Repair benches and parts traders ask us for a pocket-sized tester that shows at what voltage a transistor, diode, varistor or LED string breaks down, without harming it.
We have nothing in the range that does this, and want a design for a handheld breakdown voltage tester.

1. Voltage limit: adjustable from 150 V or lower to at least 2,400 V DC.
2. Current limit: adjustable from 0.25 mA or lower to 3 mA, wanted at every voltage.
3. The two limits are set by hand, without menus, and are told apart at a glance.
4. The breakdown voltage is shown to 1 V, in figures at least 8 mm high. They can be read at 45 degrees to the face while the tester lies flat on the bench.
5. High voltage is present only while the user keeps asking for it, and never while the tester is charging.
6. It works away from the mains for at least 150 tests of 5 seconds at full power. It recharges at 5 V from ordinary USB-C cables, whose grips measure up to 12.35 x 6.5 mm.
7. Test leads are 0.5 mm² stranded wire with bare ends. A made-up set must come off and go on by hand.
8. Ready for use, with everything fitted: no more than 105 x 80 x 45 mm and 120 g, to suit one hand.
9. The controls withstand a 30 N push and a 0.2 N·m twist.
10. Our repair bench must be able to open it and close it again with a screwdriver and bare hands.
11. Use is indoors and dry.
12. We expect to sell 10,000 a year. This is a cheap product, and cost comes before looks.
13. We are a plastics moulder with an electronics assembly line. We run simple two-plate moulds and can afford side slides in one of them at most. Final assembly is by hand, so loose wires should be few.

# The design

**What the numbers ask for**

Reading to 1 V above 2,000 V takes four digits. The harder figure is power. 3 mA at 2,400 V is 7.2 W; at about 50% efficiency that is 14 W, or nearly 4 A from a 3.7 V cell. A cell and transformer for that do not suit a cheap 120 g tester. I choose a 5 W transformer and a draw of about 1.2 A, which misses the 3 mA at high voltage; that stays open until the buyer answers point 2 below. Most parts are tested at a fraction of a milliamp; LED strings need more, but at lower voltage.

A 5-second test at 1.2 A uses 6 A·s. A 600 mAh cell holds 2,160 A·s, or 360 such tests. That leaves more than half for the display, cell sag and ageing.

**Making 2,700 V from one cell**

A flyback transformer with a 1:20 ratio feeds a diode ladder that triples its swing: about 900 V x 3 = 2,700 V. Without the ladder the winding itself would have to swing 2,700 V, close to its 3 kV insulation rating. Two 10 kilohm potentiometers set the limits, and whichever limit is reached first governs.

A momentary START switch powers the oscillator, so lifting the finger stops it. The ladder's capacitors would stay charged, though, so a 33 megohm bleed resistor lies across the ladder. At 2,700 V it takes 0.08 mA and 0.22 W, within its ratings of 3.5 kV and 0.5 W. It is wired past the current sensing, so the limit does not count it. From 2,700 to 60 V takes 3.8 time constants, or 1 s with 8 nF, so the ladder's capacitors may total no more than that; whether the reading is steady with so little is to be tested. The output's negative side is joined to the USB shell, because an isolated output would need isolated feedback. The circuit therefore blocks the output while a charger is connected.

**Stacking the parts into 30 mm**

The flat 42 x 30 x 5 mm cell lies under the main board, and the meter sits above it. From the back the stack is: wall 2.2, gap 0.8, cell 5, foam 1, board 1.6, gap 3.1, meter socket 5.5, meter board 1.2, display 7.2, gap 0.5, window 0.5 and housing lip 0.6 mm. That makes 29.2 mm, and the face is recessed 0.8 mm, so the case is 30 mm thick. The knobs bring it to 38 mm.

AA cells under the board, 14.5 mm thick, would replace 6 mm of cell and foam and, with the same gaps and knobs, give 46.5 mm, over the limit. The flat cell beside this board would need 77.8 + 30 = 108 mm of length, and a case at the size limit has about 93 mm inside.

**Digits that can be read from a chair**

The cheapest place for the display is on the main board, with no second board or harness. Its face would then lie 11.4 mm below the case face. The sight opening is 18.5 mm high and the digits about 9 mm, which leaves 4.6 mm above and below, so at 45 degrees the edge would hide part of them.

The display therefore gets its own small board in a dark blue ABS housing of the standard 48 x 29 mm panel size. The digits lie 2 mm below the sight edge and stay in full view. The price is one harness of three wires.

**Controls without wiring**

Potentiometers fixed to the face would need six hand-soldered wires. Board-mounted ones, whose shafts end 25 mm above the board, reach through the face and need none. START has a long stem for the same reason, and the indicator LED stands on a 15 mm spacer.

Each knob is a black fluted sleeve over a coloured core, yellow for voltage and red for current. A black key of the sleeve lies in a slot in the core's end as the pointer, so nothing is printed. One sleeve mould and one core mould serve both knobs. Six keys carry the torque: 0.2 N·m at 4.4 mm radius is 45 N, on 3.5 mm² of flank, or 13 MPa, where ABS yields at about 40 MPa.

The 11.6 mm sleeves are larger than the 10.4 mm face holes, so they must come off before the case opens. A moulded diameter may come out 0.05 mm off either way, so a plain press fit of 0.06 mm could be loose or jam. Narrow crush ribs with 0.2 mm of interference take up that scatter and yield, and the core pins are matched at the first shots. Only three such ribs, 0.4 mm wide and 2.6 mm long, grip each shaft: 3.5 mm² x 40 MPa x 0.4 friction gives an estimated 55 N pull. Six ribs in the sleeve, 0.3 mm wide, hold it on its core with about 200 N, so the knob comes off whole. The START cap still has a plain press fit, of 0.03 mm. A loose cap stays captive behind the face; whether a tight one goes on without harm to the switch is to be tested.

**Keeping the poles apart**

The leads go into pluggable terminal blocks at 3.5 mm pitch, so a made-up set pulls off by hand. Such blocks are rated for only about 300 V between neighbours, whose board holes lie 2.3 mm apart. Each polarity therefore has its own two-way block, and both its poles carry the same voltage. The blocks stand at opposite sides of the board end, which is 46 mm wide as at the charging end. That leaves 25 mm between their holes, and 14 mm between those of the bleed resistor, which lies between them. The plugs are alike, so a plus and a minus are sunk into the output panel.

**A case that closes over its connectors**

The terminal headers and the power slider reach into the thickness of the end walls. A board carrying them could not be lowered past closed holes there, and such holes would also need side slides. Each end therefore has a wide notch across the seam, filled by a separate flat panel. The panels hang on the connectors, go in with the board and are trapped in channels of both shells.

The shells are ABS with 2.2 mm walls, which stay even under the face recess. Four thread-forming screws enter from behind. Snaps would save them but would not suit repeated opening. The board has two screws at the output end. At the other end two pegs locate it and two ribs of the front shell hold it down.

Ribs stand under the board near the controls. A 30 N push on START acts 6.2 mm from one rib and 21.4 mm from the next, giving 144 N·mm. A 12 mm strip of board, less two 1.1 mm holes, has a section modulus of 9.8 x 1.6² / 6 = 4.2 mm³, so the stress is 34 MPa, low for FR4, which stands over 300 MPa in bending.

**Making it at 10,000 a year**

Shells, panels, knob parts, START cap and meter housing are injection moulded in ABS. All but the housing come from plain two-plate moulds, which asks for draft and openings along the pull. The housing has snap arms and board slots on its two long sides, and takes the one mould with slides.

The label is laser cut and engraved from white adhesive PET film. The window, blue PC film, and the foam cell pad are cut on steel-rule dies. The boards are two-layer FR4, reflowed, with leaded parts soldered afterwards. Switches, potentiometers, connectors, display, bleed resistor, cell and screws are stock parts; the transformer is wound to order on a stock core.

**Order of assembly**

Solder the boards and the harness, varnish the high-voltage area, press on the START cap, fix the cell under the main board and solder its leads. Hang the end panels, lower the board into the rear shell and drive two screws. Fit window and meter board into the housing, stick the label on the front shell and snap the meter in. Plug in the harness, set the meter's span with the case open, then close it with four screws. Setting the span puts up to 2,700 V on an open board, so it needs a test box that presses START only with its lid shut, lets an insulated driver in through a hole, and unlocks only when the ladder has drained. Press on the knobs and push in the terminal plugs.

**Check against the brief**

1. Voltage limit: about 120 to 2,700 V by estimate; to be tested. So is whether the tested part stays unharmed when the ladder, which may hold 29 mJ, empties into it, or needs a series resistor.
2. Current limit: missed at high voltage. I estimate 0.2 to 3.7 mA at 400 V, but at most 2.3 mA at 1,000 V and 0.79 mA at 2,500 V, where the bleed resistor takes 0.08 mA. Is that enough, or is 3 mA worth a larger transformer and a cell of about 1,600 mAh that can deliver 3.9 A (3.9 A x 750 s is 800 mAh, doubled for display, sag and ageing)? At 12 g for 600 mAh, that cell adds 20 g, which alone brings the tester to about 120 g.
3. Setting: met, one coloured knob for each limit.
4. Reading: met for size and view, with four digits about 9 mm high, in full view at 45 degrees. That the circuit resolves 1 V is to be tested.
5. Output only on request: missed for up to 1 s after START is released, while the bleed resistor drains the ladder. The buyer must be asked whether that second is allowed; if not, a switched discharge has to be added. None on charge: provided for by the circuit; to be tested.
6. Tests per charge: 360 before display and sag; to be tested, once the cell's maker confirms that it may deliver 1.2 A. The charging recess, 13 x 7 mm, takes the largest grip: met.
7. Leads: the present plugs take them, with wire entries of 2.6 x 3.4 mm, and pull off; that hooded plugs do the same is to be checked.
8. Size: 94 x 70 x 38 mm with the present plugs; that hooded plugs stay within the 11 mm of length left is to be checked. Mass: met at about 100 g.
9. Push and twist: board and keys are strong enough by the sums above; the potentiometers' stops and both switches are to be tested. The power switch fails by sum: 30 N sideways at the tip of its 2 x 2 mm lever, 4 mm long, gives 90 MPa, too much for unfilled plastic, so one with a stronger lever must be chosen.
10. Opening: two knobs and four screws; the knobs' grip and the screws' threads after repeated opening are to be tested.
11. Dry indoor use: met; there is no gasket.
12. Volume: met by the processes chosen. Cost: not costed; parts, moulds and assembly time have to be priced before release.
13. Tooling and labour: met, with slides in one mould and five loose wires, three for the meter and two for the cell.

One more miss remains: live metal lies within a finger's reach, at the plugs' screws and, with a plug off, at the header's pins. Nobody may touch either while START is held or in the second after. Before production, the case side needs sockets in place of pins, and each plug a hood over its screws. A stock two-way pair made that way round has still to be chosen, and the hood, its hold on the plug and the panel's openings worked out from its sizes. The model has neither sockets nor hoods yet.

design.py (build123d, millimetres) builds the pieces and their assembly, and ends with product, the parts list, where each made piece names the folder of its shop programs. Its other words: bodies: what moves as one, the first standing still; joins: how the copies of a body hold; joints: a tree, each at 0 in the pose drawn; holds_by: the pair that keeps a setting, or hand, or load; cables: drawn only; order: each copy with the way it comes from, and how far; show: about six seconds of the product at work; comes_out: pulls right out; yearly: how many are made in a year; spec: the ratings, loads, sizes and flows of such a product.

FILE: design.py
from math import atan, atan2, degrees

from build123d import *


# Case
WIDTH, OVERALL_LENGTH, PLUG_OUT = 70, 94, 7.5
LENGTH = OVERALL_LENGTH - PLUG_OUT
CORNER_R, SHOULDER_R = 6.5, 5
HALF, OVERALL_HEIGHT = 15, 38  # depth of each shell, height over the knobs
WALL, RIB, DRAFT, RIB_DRAFT = 2.2, 1.2, 1, 0.6
LIP, LIP_H, LIP_PLAY, PLAY = 1, 1.5, 0.15, 0.1
RECESS, RECESS_R, RECESS_DEPTH = (52, 70), 1.2, 0.8
FACE_Z = 2 * HALF - RECESS_DEPTH

# Thread-forming screws 2.2 and their bosses
SCREW_X, BOSS_Y, POST_Y = 27, 33, 25
BOSSES = [(x, y) for x in (-SCREW_X, SCREW_X) for y in (-BOSS_Y, BOSS_Y)]
POSTS, PEGS = ([(x, y) for x in (-SCREW_X, SCREW_X)] for y in (POST_Y, -POST_Y))
PILOT_D, CLEAR_D, HEAD_ROOM_D, POST_D, BOSS_D = 1.85, 2.5, 4.7, 4.6, 7.2
BOSS_RISE, SCREW_SEAT, TIE_L, POST_FLOOR, PEG_D, PEG_H = 3, 2, 7, 1.5, 2.3, 1.3
CLAMP, CLAMP_X, CLAMP_INSET = (9, 1), 29.5, 3.7  # ribs of the front shell that hold the board down over its pegs

# End panels and their channels
PANEL, PANEL_R, PANEL_Y = (52, 20.4, 1.6), 1, 39.15
NOTCH, NOTCH_R, SEAT_X, WEB_L = (50, 17), 2, 13, 4
PLUG_RECESS, PLUG_RECESS_R = (13, 7, 0.5), 0.8  # room for a USB-C plug's 12.35 x 6.5 grip

# Controls and label
KNOB_X, KNOB_Y, START_Y = 16, -10.7, -23.8
KNOBS = [(-KNOB_X, KNOB_Y), (KNOB_X, KNOB_Y)]
KNOB_TURN, VOLTAGE_SET, CURRENT_SET = 300, 74, 143  # pointers, anticlockwise from mid-scale
KNOB_D, KNOB_TOP_D, CORE_D, KNOB_GAP = 11.6, 10.6, 8.2, 0.8
FLUTES, FLUTE_R, FLUTE_DEPTH, SKIRT_H = 16, 1.2, 0.2, 1.5
POINTER_W, POINTER_R, POINTER_H = 1.2, 2, 1.3
CORE_H, CORE_TAPER, SEAT_L = 10, 0.015, 4.5
KEYS, KEY_W, KEY_R, KEY_H = 6, 1.2, 4.7, 1.3  # carry the torque from sleeve to core
CAP_PRESS, TIGHT = 0.03, 0.06  # interference of cap on stem, and of contacts on pins
CRUSH = 0.2  # interference of the knobs' crush ribs, which yield: more than the scatter of two moulded diameters
SEAT_RIBS, SEAT_RIB_W, SEAT_RIB_L, SLEEVE_RIB_W = 3, 0.4, 2.6, 0.3  # only the seat's ribs grip the shaft, so that a hand pulls the knob off
CAP_D = 6
CAP_H, CAP_BORE_H, CAP_FLANGE_D, CAP_FLANGE_H = 7, 5, 8, 1  # the flange is captive behind the face
LED_D = 3
FACE_HOLES = [(at, 2 * KEY_R + 1) for at in KNOBS] + [((0, KNOB_Y), LED_D + 0.4), ((0, START_Y), CAP_D + 0.6)]
LABEL_HOLES = [(at, d + 0.4) for at, d in FACE_HOLES]
LABEL, LABEL_R, LABEL_Y = (51.4, 39.2, 0.5), 1.2, -15.1  # film thick enough to engrave
SCALE_R, SCALE_SWEEP, TICKS, TICK_L, LINE_W, LINE_DEPTH = 6.4, 270, 7, 1.1, 0.3, 0.3  # both scales are engraved
KNOB_Z = FACE_Z + LABEL[2] + KNOB_GAP
KNOB_H = OVERALL_HEIGHT - KNOB_Z
CORE_OUT = CORE_H - KNOB_H

# Meter, in the standard 48 x 29 panel size
METER_Y, BEZEL, BEZEL_R, CUTOUT = 19.9, (48, 29, 2), 0.6, (45.5, 26.5)
BEVEL, SIGHT, BEVEL_DEPTH, BEZEL_EDGE = (42, 22.5), (37, 18.5), 1.6, (1, 0.6)
METER_BODY, METER_WALL, METER_LIP = (45.2, 26.2, 13.5), 1.4, 0.6
ARM_X, ARM_W, ARM_L, SLIT, BARB, BARB_LAND, RAMP = 12, 6, 9, 1.1, 0.65, 0.6, 4
WINDOW, WINDOW_R, WINDOW_GAP = (39.6, 22.8, 0.5), 1, 0.5  # stuck behind the bezel, clear of the digits
DISPLAY, DIGIT_PITCH, DIGIT, SEGMENT_W, SLANT = (30.2, 14, 7.2), 7.5, (4.3, 8.4), 0.9, 0.08  # 0.36 inch digits
METER_BOARD, TAB_W, TAB_OUT, LATCH_W = (42.2, 23.2, 1.2), 5, 0.75, 8.5
LEDGE, LEDGE_Y, WIRE_NOTCH = (1.6, 1), 9, 10  # the board lies on four ledges, and its plug comes in through the end wall
DISPLAY_Z = -METER_LIP - WINDOW[2] - WINDOW_GAP - DISPLAY[2]  # from the bezel's underside
METER_BOARD_Z = DISPLAY_Z - METER_BOARD[2]
SOCKET_X, SOCKET, SOCKET_PLUG = 17, (6, 9.9, 5.5), (6.8, 7.8, 4.4)  # PH 2.0 connector
WIRE_PITCH, SOCKET_PIN = 2, 0.5
SOCKET_FLOOR = Plane((1 - SOCKET[0] / 2, 0, SOCKET[2] / 2), x_dir=(0, 1, 0), z_dir=(1, 0, 0))

# Main board and what stands on it
BOARD_W, BOARD_END, BOARD_SHOULDER, BOARD_T, BOARD_R, BOARD_Z = 62, 38.9, 28.5, 1.6, 1, 9
FOOT_W, TERMINAL_X, OPENING, OPENING_AT = 46, 15, (5, 5), (19, 23)
BOARD_TOP = BOARD_Z + BOARD_T
# Ribs under the board: behind the terminals, between the cell and the leads, and under START, the pegs and the knobs
SUPPORTS = [*[((x, 31), (7, RIB)) for x in (-TERMINAL_X, TERMINAL_X)], ((0, -2.4), (20, RIB)), ((0, -30), (12, RIB)),
            *[(at, (4, RIB)) for at in PEGS], *[(at, (RIB, 8)) for at in KNOBS]]
POT, POT_HEIGHT, SHAFT_D, SPLINES, SPLINE_ROOT_D, SPLINE_L = (9.8, 12, 6.8), 25, 6, 18, 5.4, 8  # 6 mm 18-tooth shaft
CORE_BORE_H = BOARD_TOP + POT_HEIGHT - (OVERALL_HEIGHT - CORE_H)
TACT, TACT_HEIGHT, STEM_D, START_TRAVEL = (6, 6, 3.6), 19, 3.5, 0.25
SLIDE, SLIDE_AT, LEVER, SLIDE_TRAVEL = (8.6, 4.4, 4.6), (-2, -36.6), (2, 4, 2), 2
USB, USB_AT, USB_MOUTH = (8.94, 6.8, 3.16), (-17.5, -36.6), (8.34, 6.2, 2.56)  # USB-C receptacle
USB_ON_PANEL = (USB_AT[0], BOARD_TOP + USB[2] / 2 - HALF)
LAMP_AT, LAMP_Z, LAMP_HOLE_D = (-9.6, -37.2), 0.6, 1.5  # the charge lamp looks out between socket and switch
SPACER_D, SPACER_H = 4, 15
TRANSFORMER_AT = (14.5, -27.5)
CELL, CELL_AT, PAD, PAD_R = (42, 30, 5), (-2, 14), (34, 24, 1), 2
CELL_PADS = [(-27.5, y) for y in (2, 6.2)]
HARNESS_PADS = [(-28.5, 11 + 3.6 * k) for k in range(3)]
CELL_HOLE_D, HARNESS_HOLE_D, LEAD_L = 0.85, 0.6, 2.8

# Pluggable terminal blocks, 3.5 mm pitch, one two-way pair for each polarity. Nobody may touch them while START is held or in the second after.
POLE_PITCH, PLUG, PLUG_SCREW_BACK, BARREL_R = 3.5, (7.2, 8, 11.1), 5, 1.85
POLES = [-POLE_PITCH / 2, POLE_PITCH / 2]
SCREW_ROW, SLOT_ANGLES = PLUG[1] - PLUG_SCREW_BACK, (20, -55, 10, 65)
HEADER, NOSE, NOSE_Z, PIN_W = (8.4, 9.2, 7.25), (6.6, 7.4, 5.2), 1, 0.8
HEADER_Y = LENGTH / 2 + PLUG_OUT - PLUG[1]
TERMINALS = [(-TERMINAL_X, HEADER_Y), (TERMINAL_X, HEADER_Y)]  # negative, positive
SCREW_XS = [x + pole for x, _ in TERMINALS for pole in POLES]
SIGN_X, SIGN_L, SIGN_W = 8, 3, 0.8  # plus and minus on the output panel
BLEED, BLEED_AT = (4, 9, 15), (0, 35)  # the bleed resistor's diameter, length and lead pitch; it lies between the pairs

# Board holes for each part's leads: x, y, width, length
POT_LEADS = [(x, 7.5, 1, 1) for x in (-2.5, 0, 2.5)] + [(x, 0.5, 1.8, 2.1) for x in (-4.4, 4.4)]
TACT_LEADS = [(x, y, 1.1, 1.1) for x in (-3.25, 3.25) for y in (-2.25, 2.25)]
SLIDE_LEADS = [(x, 0, 0.9, 0.9) for x in (-2, 0, 2)] + [(x, 0, 1.5, 1.5) for x in (-4.1, 4.1)]
USB_LEADS = [(x, y, 0.6, 1.2) for x in (-4.32, 4.32) for y in (-0.8, 3)]
LED_LEADS = [(x, 0, 0.9, 0.9) for x in (-1.27, 1.27)]
HEADER_LEADS = [(x, -8, 1.2, 1.2) for x in POLES]
BLEED_LEADS = [(x, 0, 1, 1) for x in (-BLEED[2] / 2, BLEED[2] / 2)]
TRANSFORMER_LEADS = [(x, y, 1, 1) for x in (-6, 6) for y in (5, -5)]
DISPLAY_LEADS = [(2.54 * (k - 2.5), y, 0.8, 0.8) for y in (-5.08, 5.08) for k in range(6)]
LEADED = [*[(at, POT_LEADS) for at in KNOBS], ((0, START_Y), TACT_LEADS), (SLIDE_AT, SLIDE_LEADS), (USB_AT, USB_LEADS),
          ((0, KNOB_Y), LED_LEADS), *[(at, HEADER_LEADS) for at in TERMINALS], (BLEED_AT, BLEED_LEADS),
          (TRANSFORMER_AT, TRANSFORMER_LEADS)]

UP = (Align.CENTER, Align.CENTER, Align.MIN)
DOWN = (Align.CENTER, Align.CENTER, Align.MAX)


def hull(inset=0):
    """A shell's body, rim on z = 0, less an even skin."""
    with BuildPart() as body:
        with BuildSketch():
            RectangleRounded(WIDTH - 2 * inset, LENGTH - 2 * inset, CORNER_R - inset)
        extrude(amount=HALF - inset, taper=DRAFT)
        fillet(body.edges().group_by(Axis.Z)[-1], SHOULDER_R - inset)
    return body.part


def rim(outer, inner):
    """The band of the rim between two insets."""
    with BuildSketch() as band:
        RectangleRounded(WIDTH - 2 * outer, LENGTH - 2 * outer, CORNER_R - outer)
        RectangleRounded(WIDTH - 2 * inner, LENGTH - 2 * inner, CORNER_R - inner, mode=Mode.SUBTRACT)
    return band.sketch


def tray():
    """What both shells share: the wall, a channel for the panel at each end, and ribs that tie the bosses"""
    back = PANEL_Y - 2 * PLAY - RIB / 2
    side = PANEL[0] / 2 + 3 * PLAY + RIB / 2
    with BuildPart() as shell:
        with BuildSketch():
            with GridLocations(0, 2 * back, 1, 2):
                Rectangle(2 * side + RIB, RIB)
            with GridLocations(2 * side, 2 * back + WEB_L, 2, 2):
                Rectangle(RIB, WEB_L)
        extrude(amount=HALF, taper=-RIB_DRAFT)
        with BuildSketch(Plane.XY.offset(PANEL[1] / 2 + 2 * PLAY)), GridLocations(2 * SEAT_X, 2 * back + WEB_L, 2, 2):
            Rectangle(RIB, WEB_L)
        extrude(amount=HALF / 2, taper=-RIB_DRAFT)
        with BuildSketch(Plane.XY.offset(2 * BOSS_RISE)), GridLocations(2 * SCREW_X + TIE_L, 2 * BOSS_Y, 2, 2):
            Rectangle(TIE_L, RIB)
        extrude(amount=HALF, taper=-RIB_DRAFT)
        add(hull(WALL / 2), mode=Mode.INTERSECT)
        add(hull() - hull(WALL))
    return shell.part


def notches():
    """The windows in both ends through which the panels show."""
    with BuildPart() as cutter:
        with BuildSketch(Plane.XZ.offset(PANEL_Y - 2)) as window:
            Trapezoid(*NOTCH, 90 - 3 * DRAFT)
            fillet(window.vertices().group_by(Axis.Y)[-1], NOTCH_R)
        extrude(amount=8)
        mirror(about=Plane.XZ)
    return cutter.part


def face_recess():
    with BuildPart() as cutter:
        with BuildSketch(Plane.XY.offset(HALF - RECESS_DEPTH)):
            RectangleRounded(*RECESS, RECESS_R)
        extrude(amount=RECESS_DEPTH + 1, taper=-3 * DRAFT)
    return cutter.part


def screw_wells():
    with BuildPart() as cutter:
        with BuildSketch(Plane.XY.offset(SCREW_SEAT - BOSS_RISE)), Locations(*BOSSES):
            Circle(HEAD_ROOM_D / 2)
        extrude(amount=HALF + BOSS_RISE, taper=-RIB_DRAFT)
    return cutter.part


def pilot_holes(places, z, floor):
    with BuildPart() as cutter:
        with BuildSketch(Plane.XY.offset(z)), Locations(*places):
            Circle(PILOT_D / 2)
        extrude(amount=HALF - floor - z, taper=RIB_DRAFT)
    return cutter.part


def board_clamps():
    """Two ribs from the side walls, which reach down inside the rear shell to the board"""
    with BuildPart() as room:
        with BuildSketch():
            Rectangle(WIDTH - 2 * CLAMP_INSET, LENGTH)
        extrude(amount=-HALF, taper=DRAFT)
        add(hull(WALL / 2))
    with BuildPart() as ribs:
        with BuildSketch(Plane.XY.offset(BOARD_TOP - HALF)), Locations((-CLAMP_X, -POST_Y), (CLAMP_X, -POST_Y)):
            Rectangle(*CLAMP)
        extrude(amount=2 * HALF - BOARD_TOP, taper=-RIB_DRAFT)
        add(room.part, mode=Mode.INTERSECT)
    return ribs.part


def make_front_shell():
    with BuildPart() as shell:
        add([tray(), board_clamps()])
        with BuildSketch(Plane.XY.offset(HALF - RECESS_DEPTH - WALL)):  # the wall stays even under the recess
            RectangleRounded(RECESS[0] - 1, RECESS[1] - 1, RECESS_R)
        extrude(amount=WALL / 2, taper=-45)
        with BuildSketch(Plane.XY.offset(BOSS_RISE)), Locations(*BOSSES):
            Circle(POST_D / 2)
        extrude(amount=HALF - BOSS_RISE - WALL / 2, taper=-RIB_DRAFT)
        add(pilot_holes(BOSSES, BOSS_RISE, WALL), mode=Mode.SUBTRACT)
        extrude(rim(WALL - LIP - LIP_PLAY, WALL + PLAY), LIP_H + 2 * PLAY, mode=Mode.SUBTRACT)
        add([notches(), face_recess()], mode=Mode.SUBTRACT)
        with BuildSketch(Plane.XY.offset(HALF)):
            with Locations((0, METER_Y)):
                Rectangle(*CUTOUT)
            for at, d in FACE_HOLES:
                with Locations(at):
                    Circle(d / 2)
        extrude(amount=-RECESS_DEPTH - WALL, mode=Mode.SUBTRACT)
    return shell.part


def make_rear_shell():
    with BuildPart() as shell:
        add(tray())
        extrude(rim(WALL - LIP, WALL), -LIP_H)
        with BuildSketch(Plane.XY.offset(-BOSS_RISE)), Locations(*BOSSES):
            Circle(BOSS_D / 2)
        extrude(amount=HALF + BOSS_RISE - WALL + 0.3, taper=-RIB_DRAFT)
        with BuildSketch(Plane.XY.offset(HALF - BOARD_Z)):
            with Locations(*POSTS):
                Circle(POST_D / 2)
            for at, size in SUPPORTS:
                with Locations(at):
                    Rectangle(*size)
        extrude(amount=BOARD_Z - WALL / 2, taper=-RIB_DRAFT)
        floor = shell.faces().filter_by(Plane.XY).sort_by(SortBy.AREA)[-2]
        fillet([edge for root in floor.inner_wires() for edge in root.edges()], WALL / 4)
        with BuildSketch(Plane.XY.offset(HALF - BOARD_Z - PEG_H)), Locations(*PEGS):  # they locate the board under the controls
            Circle(PEG_D / 2)
        extrude(amount=BOARD_Z + PEG_H - WALL / 2, taper=-RIB_DRAFT)
        add(pilot_holes(POSTS, HALF - BOARD_Z, POST_FLOOR), mode=Mode.SUBTRACT)
        with Locations(*[(*at, -BOSS_RISE) for at in BOSSES]):
            Cylinder(CLEAR_D / 2, SCREW_SEAT, align=UP, mode=Mode.SUBTRACT)
        add([notches(), screw_wells()], mode=Mode.SUBTRACT)
    return shell.part


def panel_blank():
    """An end panel, inner face on z = 0, y upward from the case's seam."""
    with BuildPart() as panel:
        with BuildSketch():
            RectangleRounded(*PANEL[:2], PANEL_R)
        extrude(amount=PANEL[2], taper=DRAFT)
    return panel.part


def make_output_panel():
    with BuildPart() as panel:
        add(panel_blank())
        with BuildSketch(), Locations((0, BOARD_TOP + HEADER[2] / 2 - HALF)), GridLocations(2 * TERMINAL_X, 0, 2, 1):
            RectangleRounded(HEADER[0] + 0.6, HEADER[2] + 0.6, 0.8)
        extrude(amount=PANEL[2], taper=DRAFT, mode=Mode.SUBTRACT)
        with BuildSketch(Plane.XY.offset(PANEL[2])):  # the panel is turned round in the case, so its plus is at -x
            with Locations((-SIGN_X, 0), (SIGN_X, 0)):
                Rectangle(SIGN_L, SIGN_W)
            with Locations((-SIGN_X, 0)):
                Rectangle(SIGN_W, SIGN_L)
        extrude(amount=-LINE_DEPTH, mode=Mode.SUBTRACT)
    return panel.part


def plug_recess():
    with BuildPart() as cutter:
        with BuildSketch(Plane.XY.offset(PANEL[2])), Locations(USB_ON_PANEL):
            RectangleRounded(*PLUG_RECESS[:2], PLUG_RECESS_R)
        extrude(amount=-PLUG_RECESS[2], taper=DRAFT)
    return cutter.part


def make_charge_panel():
    with BuildPart() as panel:
        add(panel_blank())
        with BuildSketch():
            with Locations(USB_ON_PANEL):
                SlotOverall(USB[0] + 0.5, USB[2] + 0.5)
            with Locations((SLIDE_AT[0], BOARD_TOP + SLIDE[2] / 2 - HALF)):
                RectangleRounded(LEVER[0] + SLIDE_TRAVEL + 0.8, LEVER[2] + 0.8, 0.8)
            with Locations((LAMP_AT[0], BOARD_TOP + LAMP_Z - HALF)):
                Circle(LAMP_HOLE_D / 2)
        extrude(amount=PANEL[2], taper=DRAFT, mode=Mode.SUBTRACT)
        add(plug_recess(), mode=Mode.SUBTRACT)
    return panel.part


def tick_angles():
    return [90 - SCALE_SWEEP / 2 + k * SCALE_SWEEP / (TICKS - 1) for k in range(TICKS)]


def make_label():
    with BuildSketch() as dial:
        SlotArc(Edge.make_circle(SCALE_R, start_angle=tick_angles()[0], end_angle=tick_angles()[-1]), LINE_W)
        with PolarLocations(SCALE_R + TICK_L / 2, TICKS, tick_angles()[0], SCALE_SWEEP, endpoint=True):
            Rectangle(TICK_L, LINE_W)
    with BuildPart() as label:
        with BuildSketch():
            with Locations((0, LABEL_Y)):
                RectangleRounded(*LABEL[:2], LABEL_R)
            for at, d in LABEL_HOLES:
                with Locations(at):
                    Circle(d / 2, mode=Mode.SUBTRACT)
        extrude(amount=LABEL[2])
        with BuildSketch(Plane.XY.offset(LABEL[2])), Locations(*KNOBS):
            add(dial.sketch)
        extrude(amount=-LINE_DEPTH, mode=Mode.SUBTRACT)
    return label.part


def splines(play=0):
    """The section of a 6 mm 18-tooth shaft, or with play, of its seat."""
    sizes = [SHAFT_D + play, SPLINE_ROOT_D + play] * SPLINES
    with BuildSketch() as section:
        Polygon(*[Vector(d / 2, 0).rotate(Axis.Z, k * 180 / SPLINES) for k, d in enumerate(sizes)], align=None)
    return section.sketch


def keys(height, more=0):
    with BuildPart() as ribs:
        with BuildSketch(), PolarLocations(KEY_R - KEY_W / 2, KEYS):
            Rectangle(KEY_W + more, KEY_W + more)
        extrude(amount=height, taper=RIB_DRAFT)
    return ribs.part


def sleeve_ribs():
    """Narrow crush ribs in the sleeve's bore, between the keys."""
    tip_r = (CORE_D - CRUSH) / 2
    with BuildPart() as ribs:
        with PolarLocations(CORE_D / 2, KEYS, 180 / KEYS):
            Box(1, SLEEVE_RIB_W, KNOB_H, align=UP)
        Cone(tip_r + CORE_TAPER * KNOB_H, tip_r, KNOB_H, align=UP, mode=Mode.SUBTRACT)
    return ribs.part


def make_knob_sleeve():
    bore_r = (CORE_D + PLAY) / 2
    lean = degrees(atan((KNOB_D - KNOB_TOP_D) / 2 / KNOB_H))
    with BuildPart() as sleeve:
        Cone(KNOB_D / 2, KNOB_TOP_D / 2, KNOB_H, align=UP)
        with Locations((0, 0, KNOB_H)), PolarLocations(KNOB_TOP_D / 2 + FLUTE_R - FLUTE_DEPTH, FLUTES, 180 / FLUTES):
            Cylinder(FLUTE_R, 2 * (KNOB_H - SKIRT_H), rotation=(0, -lean, 0), mode=Mode.SUBTRACT)
        Cone(bore_r + CORE_TAPER * KNOB_H, bore_r, KNOB_H, align=UP, mode=Mode.SUBTRACT)
        add(sleeve_ribs())
        add(keys(KEY_H, PLAY), mode=Mode.SUBTRACT)
        with Locations((0, POINTER_R, KNOB_H)):
            Box(POINTER_W, CORE_D / 2 - POINTER_R + 0.3, POINTER_H, align=(Align.CENTER, Align.MIN, Align.MAX))
    return sleeve.part

def make_knob_core():
    top_r = CORE_D / 2
    with BuildPart() as core:
        Cone(top_r + CORE_TAPER * CORE_H, top_r, CORE_H, align=UP)
        chamfer(core.edges().sort_by(Axis.Z)[-1], 0.15)
        add(keys(CORE_OUT + KEY_H))
        Cone(SHAFT_D / 2 + 2 * PLAY, SHAFT_D / 2 + PLAY, CORE_BORE_H - SEAT_L, align=UP, mode=Mode.SUBTRACT)
        extrude(splines(PLAY), CORE_BORE_H, mode=Mode.SUBTRACT)
        with BuildSketch(Plane.XY.offset(CORE_BORE_H - SEAT_RIB_L)):  # crush ribs, which reach into the shaft's grooves
            with PolarLocations(SHAFT_D / 2, SEAT_RIBS, 180 / SPLINES):
                Rectangle(1, SEAT_RIB_W)
            add(splines(-CRUSH), mode=Mode.SUBTRACT)
        extrude(amount=SEAT_RIB_L)
        with Locations((0, POINTER_R - PLAY / 2, CORE_H)):
            Box(POINTER_W + PLAY, CORE_D, POINTER_H, align=(Align.CENTER, Align.MIN, Align.MAX), mode=Mode.SUBTRACT)
    return core.part


def make_start_cap():
    with BuildPart() as cap:
        with BuildSketch():
            Circle(CAP_D / 2)
        extrude(amount=CAP_H, taper=RIB_DRAFT)
        fillet(cap.edges().sort_by(Axis.Z)[-1], 0.5)
        Cylinder(CAP_FLANGE_D / 2, CAP_FLANGE_H, align=UP)
        Cylinder((STEM_D - CAP_PRESS) / 2, CAP_BORE_H, align=UP, mode=Mode.SUBTRACT)
    return cap.part


def meter_bevel():
    with BuildPart() as cutter:
        for z, size in ((BEZEL[2], BEVEL), (BEZEL[2] - BEVEL_DEPTH, SIGHT)):
            with BuildSketch(Plane.XY.offset(z)):
                Rectangle(*size)
        loft()
    return cutter.part


def meter_room():
    with BuildPart() as cutter:
        with BuildSketch(Plane.XY.offset(-METER_LIP)):
            Rectangle(METER_BODY[0] - 2 * METER_WALL, METER_BODY[1] - 2 * METER_WALL)
        extrude(amount=METER_LIP - METER_BODY[2], taper=-RIB_DRAFT)
        with BuildSketch(Plane.YZ):  # lead-ins for the board's tabs
            tip, root = METER_BOARD[1] / 2 + TAB_OUT, METER_BOARD[1] / 2
            Polygon((-tip, -METER_BODY[2]), (tip, -METER_BODY[2]), (root, METER_BOARD_Z - 1), (-root, METER_BOARD_Z - 1), align=None)
        extrude(amount=TAB_W / 2 + 2 * PLAY, both=True)
    return cutter.part

def make_meter_housing():
    side, catch = METER_BODY[1] / 2, -WALL - 2 * PLAY
    with BuildPart() as barbs:
        with BuildSketch(Plane.YZ.offset(ARM_X)):
            Polygon((side - 0.5, catch), (side - 0.5, catch - RAMP - 2), (side + BARB, catch - BARB_LAND), (side + BARB, catch), align=None)
        extrude(amount=ARM_W / 2, both=True)
        mirror(about=Plane.YZ)
        mirror(about=Plane.XZ)
    with BuildPart() as housing:
        Box(*BEZEL, align=UP)
        chamfer(housing.edges().group_by(Axis.Z)[-1], *BEZEL_EDGE, reference=housing.faces().sort_by(Axis.Z)[-1])
        with BuildSketch():
            RectangleRounded(*BEZEL[:2], BEZEL_R)
        extrude(amount=BEZEL[2], taper=DRAFT, mode=Mode.INTERSECT)
        with BuildSketch():
            Rectangle(*METER_BODY[:2])
        extrude(amount=-METER_BODY[2], taper=RIB_DRAFT)
        add([meter_bevel(), meter_room()], mode=Mode.SUBTRACT)
        Box(*SIGHT, 2 * BEZEL[2], mode=Mode.SUBTRACT)
        with BuildSketch(Plane.XY.offset(DISPLAY_Z)), GridLocations(WINDOW[0] + 6 * PLAY + LEDGE[0], 2 * LEDGE_Y, 2, 2):
            Rectangle(*LEDGE)
        extrude(amount=-DISPLAY_Z, taper=-RIB_DRAFT)
        with BuildSketch(Plane.XY.offset(METER_BOARD_Z)), Locations((-METER_BODY[0] / 2, 0)):
            Rectangle(4 * METER_WALL, WIRE_NOTCH)
        extrude(amount=-METER_BODY[2], taper=-DRAFT, mode=Mode.SUBTRACT)
        with BuildSketch(Plane.XZ):  # slits round the snap arms, and a slotted latch for each of the board's tabs
            with Locations((0, catch - ARM_L)), GridLocations(2 * ARM_X, 0, 2, 1):
                Rectangle(ARM_W + 2 * SLIT, ARM_L + SLIT, align=(Align.CENTER, Align.MIN))
                Rectangle(ARM_W, ARM_L, align=(Align.CENTER, Align.MIN), mode=Mode.SUBTRACT)
            with Locations((0, -1 - METER_BODY[2] / 2)), GridLocations(LATCH_W + SLIT, 0, 2, 1):
                SlotOverall(METER_BODY[2], SLIT, rotation=90)
            with Locations((0, METER_BOARD_Z)):
                Rectangle(TAB_W + 4 * PLAY, METER_BOARD[2] + 3 * PLAY, align=(Align.CENTER, Align.MIN))
        extrude(amount=side, both=True, mode=Mode.SUBTRACT)
        add(barbs.part)
    return housing.part


def die_cut(size, radius):
    with BuildPart() as sheet:
        with BuildSketch():
            RectangleRounded(*size[:2], radius)
        extrude(amount=size[2])
    return sheet.part


def make_window():
    return die_cut(WINDOW, WINDOW_R)


def make_cell_pad():
    return die_cut(PAD, PAD_R)


def lead_holes(leads, less=0):
    """The board's holes for a part, or with less, the sections of its leads."""
    with BuildSketch() as holes:
        for x, y, w, length in leads:
            with Locations((x, y)):
                if w == length:
                    Circle((w - less) / 2)
                else:
                    SlotOverall(length - less, w - less, rotation=90)
    return holes.sketch


def main_board_outline():
    with BuildSketch() as outline:
        Rectangle(BOARD_W, 2 * BOARD_SHOULDER)
        Rectangle(FOOT_W, 2 * BOARD_END)
        with Locations(OPENING_AT):
            Rectangle(*OPENING, mode=Mode.SUBTRACT)
        fillet(outline.vertices(), BOARD_R)
    return outline.sketch


def make_main_board():
    with BuildPart() as board:
        with BuildSketch():
            add(main_board_outline())
            for places, d in ((POSTS + PEGS, CLEAR_D), (CELL_PADS, CELL_HOLE_D), (HARNESS_PADS, HARNESS_HOLE_D)):
                with Locations(*places):
                    Circle(d / 2, mode=Mode.SUBTRACT)
            for at, leads in LEADED:
                with Locations(at):
                    add(lead_holes(leads), mode=Mode.SUBTRACT)
        extrude(amount=BOARD_T)
    return board.part


def meter_board_outline():
    with BuildSketch() as outline:
        RectangleRounded(*METER_BOARD[:2], BOARD_R)
        Rectangle(TAB_W, METER_BOARD[1] + 2 * TAB_OUT)
        fillet(outline.vertices().filter_by(lambda v: abs(v.X) < TAB_W and abs(v.Y) < METER_BOARD[1] / 2 + PLAY), 0.5)
    return outline.sketch


def make_meter_board():
    with BuildPart() as board:
        with BuildSketch():
            add(meter_board_outline())
            add(lead_holes(DISPLAY_LEADS), mode=Mode.SUBTRACT)
        extrude(amount=METER_BOARD[2])
    return board.part


# Bought parts; those on a board stand on z = 0

def leads(holes, height):
    """A part's leads, from height above the board down through it."""
    with BuildPart() as pins:
        with BuildSketch(Plane.XY.offset(height)):
            add(lead_holes(holes, 0.3))
        extrude(amount=-height - LEAD_L)
    return pins.part


def make_potentiometer():
    with BuildPart() as pot:
        with Locations((0, 0.5)):
            Box(*POT, align=UP)
        with Locations((0, 7.2, 1)):
            Box(7, 1.6, 1.5, align=UP)
        Cylinder(SHAFT_D / 2 + 0.6, POT[2] + 1.5, align=UP)
        add(leads(POT_LEADS, 2))
        with Locations((0, 0, 2)):
            Cylinder(SHAFT_D / 2 + TIGHT, POT[2], align=UP, mode=Mode.SUBTRACT)
    return pot.part


def make_potentiometer_shaft():
    with BuildPart() as shaft:
        with Locations((0, 0, 2)):
            Cylinder((SHAFT_D + TIGHT) / 2, POT_HEIGHT - SPLINE_L - 2, align=UP)
        with BuildSketch(Plane.XY.offset(POT_HEIGHT)):
            add(splines())
        extrude(amount=-SPLINE_L)
    return shaft.part


def make_start_switch():
    with BuildPart() as switch:
        Box(*TACT, align=UP)
        add(leads(TACT_LEADS, 2))
        with Locations((0, 0, 1.5 - START_TRAVEL)):
            Cylinder(STEM_D / 2 + 0.03, TACT[2], align=UP, mode=Mode.SUBTRACT)
    return switch.part


def make_start_stem():
    with BuildPart() as stem:
        with Locations((0, 0, 1.5)):
            Cylinder(STEM_D / 2, TACT_HEIGHT - 1.5, align=UP)
    return stem.part


def make_power_switch():
    with BuildPart() as switch:
        Box(*SLIDE, align=UP)
        add(leads(SLIDE_LEADS, 1))
        with Locations((0, 0, SLIDE[2] / 2)):
            Box(LEVER[0] + SLIDE_TRAVEL, SLIDE[1], LEVER[2] + 0.06, align=(Align.CENTER, Align.MAX, Align.CENTER), mode=Mode.SUBTRACT)
    return switch.part


def make_power_slider():
    with BuildPart() as slider:
        with Locations((-SLIDE_TRAVEL / 2, 0, SLIDE[2] / 2)):
            Box(LEVER[0], LEVER[1] + SLIDE[1] / 2, LEVER[2], align=(Align.CENTER, Align.MAX, Align.CENTER))
    return slider.part


def make_usb_socket():
    mouth = Plane.XZ.offset(USB[1] / 2)
    with BuildPart() as socket:
        with BuildSketch(mouth), Locations((0, USB[2] / 2)):
            RectangleRounded(USB[0], USB[2], 1.3)
        extrude(amount=-USB[1])
        add(leads(USB_LEADS, 1.5))
        with BuildSketch(mouth), Locations((0, USB[2] / 2)):
            RectangleRounded(USB_MOUTH[0], USB_MOUTH[2], 1.1)
            Rectangle(6.7, 0.7, mode=Mode.SUBTRACT)
        extrude(amount=-USB_MOUTH[1], mode=Mode.SUBTRACT)
    return socket.part


def make_indicator_led():
    with BuildPart() as led:
        with Locations((0, 0, SPACER_H)):
            Cylinder(LED_D / 2, 5.2, align=UP)
            fillet(led.edges().sort_by(Axis.Z)[-1], LED_D / 2 - 0.05)
            Cylinder(LED_D / 2 + 0.4, 1, align=UP)
        add(leads(LED_LEADS, SPACER_H))
    return led.part


def make_led_spacer():
    with BuildPart() as spacer:
        with BuildSketch():
            Circle(SPACER_D / 2)
            add(lead_holes(LED_LEADS, 0.2), mode=Mode.SUBTRACT)
        extrude(amount=SPACER_H)
    return spacer.part


def make_transformer():
    with BuildPart() as transformer:
        with GridLocations(12, 0, 2, 1):  # pin rails
            Box(3.5, 14, 3, align=UP)
        with Locations((0, 0, 7)):
            Box(14.5, 16, 5)  # core
            Box(8, 11.5, 11.5)  # windings
        with GridLocations(9, 0, 2, 1):  # bobbin cheeks
            Box(1, 12, 13, align=UP)
        add(leads(TRANSFORMER_LEADS, 1))
    return transformer.part


def make_cell():
    with BuildPart() as cell:
        Box(*CELL, align=DOWN)
        fillet(cell.edges().filter_by(Axis.X), 1.5)
    return cell.part


def make_bleed_resistor():
    axis_z = BLEED[0] / 2 + 2 * PLAY
    with BuildPart() as resistor:
        with Locations((0, 0, axis_z)):
            Cylinder(BLEED[0] / 2, BLEED[1], rotation=(0, 90, 0))
            Box(BLEED[2], 0.5, 0.5)
        add(leads(BLEED_LEADS, axis_z))
    return resistor.part


def make_terminal_header():
    with BuildPart() as header:
        Box(*HEADER, align=(Align.CENTER, Align.MAX, Align.MIN))
        with BuildSketch(Plane.XZ), Locations((0, NOSE_Z + NOSE[2] / 2)):
            Rectangle(NOSE[0], NOSE[2])
            with Locations(*[(x, 0) for x in POLES]):
                Rectangle(PIN_W, PIN_W, mode=Mode.SUBTRACT)
        extrude(amount=NOSE[1], mode=Mode.SUBTRACT)
        add(leads(HEADER_LEADS, 1))
    return header.part


def make_terminal_plug():
    nose_axis = NOSE_Z + NOSE[2] / 2
    with BuildPart() as plug:
        with Locations((0, PLUG[1], 0)):
            Box(PLUG[0], PLUG_SCREW_BACK, PLUG[2], align=(Align.CENTER, Align.MAX, Align.MIN))
            chamfer(plug.edges().filter_by(Axis.X).group_by(Axis.Z)[-1].sort_by(Axis.Y)[-1], 0.9)
            Box(PLUG[0], PLUG[1], PLUG[2] - 3, align=(Align.CENTER, Align.MAX, Align.MIN))
        with Locations(*[(x, SCREW_ROW) for x in POLES]):
            Cylinder(BARREL_R, PLUG[2], align=UP)
        with Locations((0, 0, nose_axis)):
            Box(*NOSE, align=(Align.CENTER, Align.MAX, Align.CENTER))
        for x in POLES:
            with Locations((x, SCREW_ROW, PLUG[2])):  # screw well
                Cylinder(1.4, 3, align=DOWN, mode=Mode.SUBTRACT)
                Cylinder(1, 6, align=DOWN, mode=Mode.SUBTRACT)
            with Locations((x, PLUG[1] - 2.2, PLUG[2])):  # probe slot
                Box(2.2, 1.2, 1, align=DOWN, mode=Mode.SUBTRACT)
            with Locations((x, PLUG[1], nose_axis)):  # wire entry
                Box(2.6, 12, 3.4, mode=Mode.SUBTRACT)
            with Locations((x, -NOSE[1] / 2, nose_axis)):  # contact
                Box(PIN_W - TIGHT, NOSE[1], PIN_W - TIGHT, mode=Mode.SUBTRACT)
    return plug.part


def make_terminal_screw():
    with BuildPart() as screw:
        Cylinder(1.25, 2.6, align=UP)
        Cylinder(1, 4, align=DOWN)
        with Locations((0, 0, 2.6)):
            Box(3, 0.5, 0.7, align=DOWN, mode=Mode.SUBTRACT)
    return screw.part


def segments(lit):
    """The bars of four digits, named a to g for each."""
    w, h = DIGIT[0] / 2, DIGIT[1] / 2
    ends = dict(a=(-w, h, w, h), b=(w, h, w, 0), c=(w, 0, w, -h), d=(-w, -h, w, -h), e=(-w, 0, -w, -h), f=(-w, h, -w, 0), g=(-w, 0, w, 0))
    with BuildSketch() as bars:
        for k, names in enumerate(lit):
            for x0, y0, x1, y1 in (ends[name] for name in names):
                a, b = Vector(x0 + SLANT * y0, y0), Vector(x1 + SLANT * y1, y1)
                with Locations((a + b) / 2 + Vector(DIGIT_PITCH * (k - 1.5), 0)):
                    SlotOverall((b - a).length - 0.6, SEGMENT_W, rotation=degrees(atan2(b.Y - a.Y, b.X - a.X)))
    return bars.sketch


def make_display_leds():
    with BuildPart() as light:
        with Locations((0, 0, DISPLAY[2] - 2)):
            Box(DISPLAY[0] - 1.5, DISPLAY[1] - 2, 1, align=UP)
        extrude(Pos(Z=DISPLAY[2] - 1) * segments(["abcdef", "bcfg", "abc", "acdfg"]), 1)
    return light.part


def make_display():
    with BuildPart() as display:
        Box(*DISPLAY, align=UP)
        with BuildSketch(Plane.XY.offset(DISPLAY[2])):
            add(segments(["abcdefg"] * 4))
            with Locations((DIGIT[0] / 2 + 0.9, -DIGIT[1] / 2)), GridLocations(DIGIT_PITCH, 0, 4, 1):
                Circle(SEGMENT_W / 2)
        extrude(amount=-0.2, mode=Mode.SUBTRACT)
        add(make_display_leds(), mode=Mode.SUBTRACT)
        add(leads(DISPLAY_LEADS, 1))
    return display.part


def make_harness_plug():
    with BuildPart() as plug:
        with BuildSketch(SOCKET_FLOOR):
            Rectangle(*SOCKET_PLUG[1:])
        extrude(amount=SOCKET_PLUG[0])
        with BuildSketch(SOCKET_FLOOR), GridLocations(WIRE_PITCH, 0, 3, 1):
            Rectangle(SOCKET_PIN - TIGHT, SOCKET_PIN - TIGHT)
        extrude(amount=SOCKET[0] - 1, mode=Mode.SUBTRACT)
    return plug.part


def make_meter_socket():
    with BuildPart() as socket:
        Box(*SOCKET, align=UP)
        with BuildSketch(SOCKET_FLOOR):
            Rectangle(*SOCKET_PLUG[1:])
            with GridLocations(WIRE_PITCH, 0, 3, 1):
                Rectangle(SOCKET_PIN, SOCKET_PIN, mode=Mode.SUBTRACT)
        extrude(amount=SOCKET[0], mode=Mode.SUBTRACT)
    return socket.part


def make_screw(length):
    with BuildPart() as screw:
        with BuildSketch(Plane.XZ):
            Polygon((0, -length), (0.2, -length), (1.1, 1.76 - length), (1.1, 0), (2.1, 0), (2.1, 1.06), (1.4, 1.83), (0, 1.83), align=None)
        revolve(axis=Axis.Z)
        with Locations((0, 0, 1.83)), PolarLocations(0, 2, 0, 180):
            Box(2.2, 0.5, 1, align=DOWN, mode=Mode.SUBTRACT)
    return screw.part


def on_board(at, z=0):
    return Pos(*at, BOARD_TOP + z)


FLIP = Rot(0, 180, 0)
METER = Pos(0, METER_Y, FACE_Z)
METER_BACK = METER * Pos(-SOCKET_X, 0, METER_BOARD_Z) * FLIP
TURNS = [Rot(Z=VOLTAGE_SET), Rot(Z=CURRENT_SET)]

if __name__ == "__main__":
    sleeve, core, pot, shaft = make_knob_sleeve(), make_knob_core(), make_potentiometer(), make_potentiometer_shaft()
    case_screw, board_screw, terminal_screw = make_screw(9.5), make_screw(8), make_terminal_screw()
    header, plug = make_terminal_header(), make_terminal_plug()
    assembly = Compound(children=[
        Pos(Z=HALF) * FLIP * make_rear_shell(),  # Rear shell-1
        Pos(Z=HALF) * make_front_shell(),  # Front shell-1
        Pos(0, PANEL_Y, HALF) * Rot(Z=180) * Rot(X=90) * make_output_panel(),  # Output panel-1
        Pos(0, -PANEL_Y, HALF) * Rot(X=90) * make_charge_panel(),  # Charge panel-1
        *[Pos(*at, HALF + BOSS_RISE - SCREW_SEAT) * FLIP * case_screw for at in BOSSES],  # Case screw
        Pos(Z=FACE_Z) * make_label(),  # Label-1
        *[Pos(*at, KNOB_Z) * turn * sleeve for at, turn in zip(KNOBS, TURNS)],  # Knob sleeve
        Pos(*KNOBS[0], OVERALL_HEIGHT - CORE_H) * TURNS[0] * core,  # Yellow knob core-1
        Pos(*KNOBS[1], OVERALL_HEIGHT - CORE_H) * TURNS[1] * core,  # Red knob core-1
        on_board((0, START_Y), TACT_HEIGHT - CAP_BORE_H) * make_start_cap(),  # Start cap-1
        METER * make_meter_housing(),  # Meter housing-1
        METER * Pos(Z=-METER_LIP - WINDOW[2]) * make_window(),  # Window-1
        METER * Pos(Z=DISPLAY_Z) * make_display(),  # Display-1
        METER * Pos(Z=DISPLAY_Z) * make_display_leds(),  # Display LEDs-1
        METER * Pos(Z=DISPLAY_Z) * FLIP * make_meter_board(),  # Meter board-1
        METER_BACK * make_meter_socket(),  # Meter socket-1
        METER_BACK * make_harness_plug(),  # Harness plug-1
        Pos(Z=BOARD_Z) * make_main_board(),  # Main board-1
        *[on_board(at) * board_screw for at in POSTS],  # Board screw
        *[on_board(at) * pot for at in KNOBS],  # Potentiometer
        *[on_board(at) * turn * shaft for at, turn in zip(KNOBS, TURNS)],  # Potentiometer shaft
        on_board((0, START_Y)) * make_start_switch(),  # Start switch-1
        on_board((0, START_Y)) * make_start_stem(),  # Start stem-1
        on_board(SLIDE_AT) * make_power_switch(),  # Power switch-1
        on_board(SLIDE_AT) * make_power_slider(),  # Power slider-1
        on_board(USB_AT) * make_usb_socket(),  # USB socket-1
        on_board((0, KNOB_Y)) * make_led_spacer(),  # Spacer-1
        on_board((0, KNOB_Y)) * make_indicator_led(),  # Indicator LED-1
        on_board(TRANSFORMER_AT) * make_transformer(),  # Transformer-1
        on_board(BLEED_AT) * make_bleed_resistor(),  # Bleed resistor-1
        *[on_board(at) * header for at in TERMINALS],  # Terminal header
        *[on_board(at) * plug for at in TERMINALS],  # Terminal plug
        *[on_board((x, HEADER_Y + SCREW_ROW), PLUG[2] - 3) * Rot(Z=a) * terminal_screw for x, a in zip(SCREW_XS, SLOT_ANGLES)],  # Terminal screw
        Pos(*CELL_AT, BOARD_Z - PAD[2]) * make_cell_pad(),  # Cell pad-1
        Pos(*CELL_AT, BOARD_Z - PAD[2]) * make_cell(),  # Cell-1
    ])

BEIGE, BLACK = "#e6e0c8 plastic", "#1c1c22 plastic"
POT_UNIT = "potentiometer 10k linear, 9 mm vertical, 6 mm 18-tooth shaft, 300 degrees between stops, 270 of track"
TACT_UNIT = "tactile switch 6 x 6 x 19, momentary, 2.5 N, 50 mA 12 V"
SLIDE_UNIT = "slide switch SPDT, right-angle, 0.3 A 30 V"
PLUG_UNIT = "pluggable terminal block, 2 poles, 3.5 mm pitch"
DISPLAY_UNIT = "LED display 3461AB, 4 digits 0.36 inch, blue, common cathode"
UPWARD, DOWNWARD, LEFT, FRONT, BACK = [0, 0, 1], [0, 0, -1], [-1, 0, 0], [0, -1, 0], [0, 1, 0]

TERMINAL_PLUGS = {"negative plug": ["Terminal plug-1", "Terminal screw-1", "Terminal screw-2"],
                  "positive plug": ["Terminal plug-2", "Terminal screw-3", "Terminal screw-4"]}
SOLDERED = ["Potentiometer-1", "Potentiometer-2", "Start switch-1", "Power switch-1", "USB socket-1", "Indicator LED-1", "Transformer-1", "Terminal header-1",
            "Terminal header-2", "Bleed resistor-1"]


def knob_joint(name, k, at_angle):
    return {"name": name, "type": "hinge", "on": "case", "moves": name + " knob", "at": [*KNOBS[k], BOARD_TOP + POT[2]], "axis": DOWNWARD,
            "range": [at_angle - KNOB_TURN / 2, at_angle + KNOB_TURN / 2], "holds_by": [f"Potentiometer-{k + 1}", f"Potentiometer shaft-{k + 1}"]}


def put(copies, way=UPWARD, travel=40):
    return {"put": copies, "from": way, "travel": travel}


def wire(d, colour, *points):
    return {"d": d, "finish": colour + " plastic", "through": [["case", list(at), way] for at, way in points]}


def harness_wire(k, colour):
    """About 70 long and folded beside the meter, so that the front shell can lie open while it is plugged."""
    plug = (METER_BACK * SOCKET_FLOOR.location * Pos(WIRE_PITCH * (k - 1), 0, SOCKET_PLUG[0])).position
    x, y = HARNESS_PADS[k]
    lane, high = plug.X - 2.5 - 1.2 * k, plug.Z + 5 + 1.3 * k
    return wire(1, colour, (plug, LEFT), ((lane, plug.Y - 3, plug.Z), FRONT), ((lane, KNOB_Y + 4, plug.Z), FRONT), ((lane, KNOB_Y + 4, high), BACK),
                ((lane, y - 6, high), BACK), ((x, y, plug.Z), DOWNWARD), ((x, y, BOARD_TOP), DOWNWARD))


def cell_wire(k, colour):
    x, y = CELL_PADS[k]
    end, z = CELL_AT[0] - CELL[0] / 2, BOARD_Z - PAD[2] - CELL[2] / 2
    return wire(1.2, colour, ((end, y + 10, z), LEFT), ((end - 2.5 - 3 * k, y + 5, z - 1), FRONT), ((x, y, BOARD_Z), UPWARD))


product = {
    "name": "Breakdown voltage tester",
    "yearly": 10000,
    "pieces": {
        "Front shell": {"folder": "front_shell", "material": "ABS", "finish": BEIGE},
        "Rear shell": {"folder": "rear_shell", "material": "ABS", "finish": BEIGE},
        "Output panel": {"folder": "output_panel", "material": "ABS", "finish": BEIGE},
        "Charge panel": {"folder": "charge_panel", "material": "ABS", "finish": BEIGE},
        "Label": {"folder": "label", "material": "PET", "finish": "white plastic"},
        "Knob sleeve": {"folder": "knob_sleeve", "material": "ABS", "finish": BLACK},
        "Yellow knob core": {"folder": "knob_core", "material": "ABS", "finish": "#f8f020 plastic"},
        "Red knob core": {"folder": "knob_core", "material": "ABS", "finish": "#d83038 plastic"},
        "Start cap": {"folder": "start_cap", "material": "ABS", "finish": "#c42830 plastic"},
        "Meter housing": {"folder": "meter_housing", "material": "ABS", "finish": "#1e2638 plastic"},
        "Window": {"folder": "window", "material": "PC", "finish": "#28288c clear"},
        "Cell pad": {"folder": "cell_pad", "material": "foam", "finish": "white foam"},
        "Main board": {"folder": "main_board", "material": "FR4", "finish": "black plastic"},
        "Meter board": {"folder": "meter_board", "material": "FR4", "finish": "black plastic"},
        "Case screw": {"bought": "TAPPING 2.2x9.5"},
        "Board screw": {"bought": "TAPPING 2.2x8"},
        "Display": {"bought": DISPLAY_UNIT, "finish": "#181848 plastic", "grams": 3},
        "Display LEDs": {"bought": DISPLAY_UNIT, "finish": "#80b0ff plastic", "grams": 0.4},
        "Meter socket": {"bought": "PH 2.0 connector, side-entry header with 3 tinned pins, 2 A", "finish": "white plastic", "grams": 0.3},
        "Harness plug": {"bought": "PH 2.0 connector, plug with 3 crimp terminals on leads, 2 A", "finish": "white plastic", "grams": 0.6},
        "Potentiometer": {"bought": POT_UNIT, "finish": "zinc steel", "grams": 2},

        "Potentiometer shaft": {"bought": POT_UNIT, "finish": BLACK, "grams": 0.7},
        "Start switch": {"bought": TACT_UNIT, "finish": BLACK, "grams": 0.3},
        "Start stem": {"bought": TACT_UNIT, "finish": BLACK, "grams": 0.2},
        "Power switch": {"bought": SLIDE_UNIT, "finish": "zinc steel", "grams": 0.6},
        "Power slider": {"bought": SLIDE_UNIT, "finish": BLACK, "grams": 0.1},
        "USB socket": {"bought": "USB-C receptacle, 6 pins, 5 V 3 A", "finish": "stainless steel", "grams": 0.6},
        "Spacer": {"bought": "nylon LED spacer 4 x 15", "finish": "white plastic", "grams": 0.2},
        "Indicator LED": {"bought": "3 mm LED, red, 20 mA, long leads", "finish": "#ffc8c8 plastic", "grams": 0.2},
        # A winder makes it to order on a stock core and bobbin
        "Transformer": {"bought": "flyback transformer EE16, 5 W, 45 uH, 1:20, 3 kV insulation", "finish": "#d8d040 plastic", "grams": 7},
        "Bleed resistor": {"bought": "high-voltage resistor 33 Mohm, 0.5 W, 3.5 kV, leaded, 4 x 9 mm", "finish": "#90b8d8 plastic", "grams": 0.4},
        "Terminal header": {"bought": "terminal block header, 2 positions, 3.5 mm pitch, right-angle", "finish": "#58a058 plastic", "grams": 0.5},
        "Terminal plug": {"bought": PLUG_UNIT, "finish": "#58a058 plastic", "grams": 1.2,
                          "threads": [{"male": False, "d": 2, "pitch": 0.4, "from": [x, SCREW_ROW, PLUG[2] - 3], "to": [x, SCREW_ROW, PLUG[2] - 5.8]} for x in POLES]},
        "Terminal screw": {"bought": PLUG_UNIT, "finish": "zinc steel", "grams": 0.1,
                           "threads": [{"male": True, "d": 2, "pitch": 0.4, "from": [0, 0, 0], "to": [0, 0, -4]}]},
        "Cell": {"bought": "lithium polymer cell 503040, 3.7 V 600 mAh, with protection board and PTC thermistor", "finish": "aluminium", "grams": 12},
    },
    "bodies": {
        "case": ["Rear shell-1"],
        "voltage knob": ["Potentiometer shaft-1", "Yellow knob core-1", "Knob sleeve-1"],
        "current knob": ["Potentiometer shaft-2", "Red knob core-1", "Knob sleeve-2"],
        "button": ["Start stem-1", "Start cap-1"],
        "slider": ["Power slider-1"],
        **TERMINAL_PLUGS,
    },
    "joins": [
        *[[copy, "Main board-1", "solder"] for copy in SOLDERED],
        ["Display-1", "Meter board-1", "solder"], ["Meter socket-1", "Meter board-1", "solder"],
        ["Meter board-1", "Meter housing-1", "snap"], ["Meter housing-1", "Front shell-1", "snap"],
        ["Label-1", "Front shell-1", "glue"], ["Window-1", "Meter housing-1", "glue"],
        ["Cell pad-1", "Main board-1", "glue"], ["Cell-1", "Cell pad-1", "glue"],
        ["Harness plug-1", "Meter socket-1", "press"],  # sprung contacts and a friction lock hold it, and it unplugs by hand
        # Each core holds on its shaft with about 55 N, and each sleeve on its core with about 200 N
        ["Yellow knob core-1", "Potentiometer shaft-1", "press"], ["Knob sleeve-1", "Yellow knob core-1", "press"],
        ["Red knob core-1", "Potentiometer shaft-2", "press"], ["Knob sleeve-2", "Red knob core-1", "press"],
        ["Start cap-1", "Start stem-1", "press"],
    ],
    "joints": [
        knob_joint("voltage", 0, VOLTAGE_SET),
        knob_joint("current", 1, CURRENT_SET),
        {"name": "start", "type": "slide", "on": "case", "moves": "button", "at": [0, START_Y, BOARD_TOP + TACT[2]], "axis": DOWNWARD,
         "range": [0, START_TRAVEL], "holds_by": "hand"},  # the switch's dome returns it when the finger lifts
        {"name": "power", "type": "slide", "on": "case", "moves": "slider", "at": [*SLIDE_AT, BOARD_TOP + SLIDE[2] / 2], "axis": [1, 0, 0],
         "range": [0, SLIDE_TRAVEL], "holds_by": ["Power switch-1", "Power slider-1"]},
        *[{"name": "pull " + name, "type": "slide", "on": "case", "moves": name, "at": [*TERMINALS[k], BOARD_TOP + HEADER[2] / 2], "axis": [0, 1, 0],
           "range": [0, NOSE[1] + 1], "comes_out": True, "holds_by": [f"Terminal header-{k + 1}", f"Terminal plug-{k + 1}"]}
          for k, name in enumerate(TERMINAL_PLUGS)],
    ],
    "cables": [harness_wire(0, "red"), harness_wire(1, "black"), harness_wire(2, "white"), cell_wire(0, "red"), cell_wire(1, "black")],
    "order": [
        {"group": "board", "steps": [
            {"put": ["Main board-1"]},
            put(["USB socket-1", "Terminal header-1", "Terminal header-2", "Bleed resistor-1", "Transformer-1", "Spacer-1"]),
            put(["Indicator LED-1"]),
            put(["Potentiometer-1", "Potentiometer shaft-1"]), put(["Potentiometer-2", "Potentiometer shaft-2"]),
            put(["Start switch-1", "Start stem-1"]), put(["Power switch-1", "Power slider-1"]),
            put(["Start cap-1"]),
            put(["Cell pad-1"], DOWNWARD), put(["Cell-1"], DOWNWARD),
            put(["Output panel-1"], BACK), put(["Charge panel-1"], FRONT)]},
        {"group": "digits", "steps": [
            {"put": ["Meter board-1"]}, put(["Meter socket-1"], DOWNWARD), put(["Display-1", "Display LEDs-1"])]},
        {"group": "meter", "steps": [
            {"put": ["Meter housing-1"]}, put(["Window-1"], DOWNWARD), put(["@digits"], DOWNWARD)]},
        {"group": "front", "steps": [
            {"put": ["Front shell-1"]}, put(["Label-1"]), put(["@meter"]),
            {"put": ["Harness plug-1"], "path": [[-5.5, 0, 0], [0, 0, -25]]}]},  # its leads hang on the main board: it goes in just before the case closes
        {"group": "yellow knob", "steps": [{"put": ["Yellow knob core-1"]}, put(["Knob sleeve-1"])]},
        {"group": "red knob", "steps": [{"put": ["Red knob core-1"]}, put(["Knob sleeve-2"])]},
        {"put": ["Rear shell-1"]},
        put(["@board"]),
        put(["Board screw-1", "Board screw-2"]),
        put(["@front"]),
        put([f"Case screw-{k}" for k in range(1, 5)], DOWNWARD),
        put(["@yellow knob"]), put(["@red knob"]),
        *[put(copies, BACK) for copies in TERMINAL_PLUGS.values()],
    ],
    "show": [
        {"move": {"power": SLIDE_TRAVEL}, "seconds": 0.3},
        {"move": {"power": 0}, "seconds": 0.5},
        {"move": {"start": START_TRAVEL}, "seconds": 0.4},
        {"light": True, "seconds": 0.6},
        {"move": {"voltage": 190}, "seconds": 1.6},
        {"move": {"current": 200}, "seconds": 1.4},
        {"move": {"voltage": 0, "current": 0}, "seconds": 1},
        {"move": {"start": 0}, "seconds": 0.3},
    ],
    "spec": {"size": [OVERALL_LENGTH, WIDTH, OVERALL_HEIGHT], "grams": 97, "volts": 3.7, "watts": 5},
}
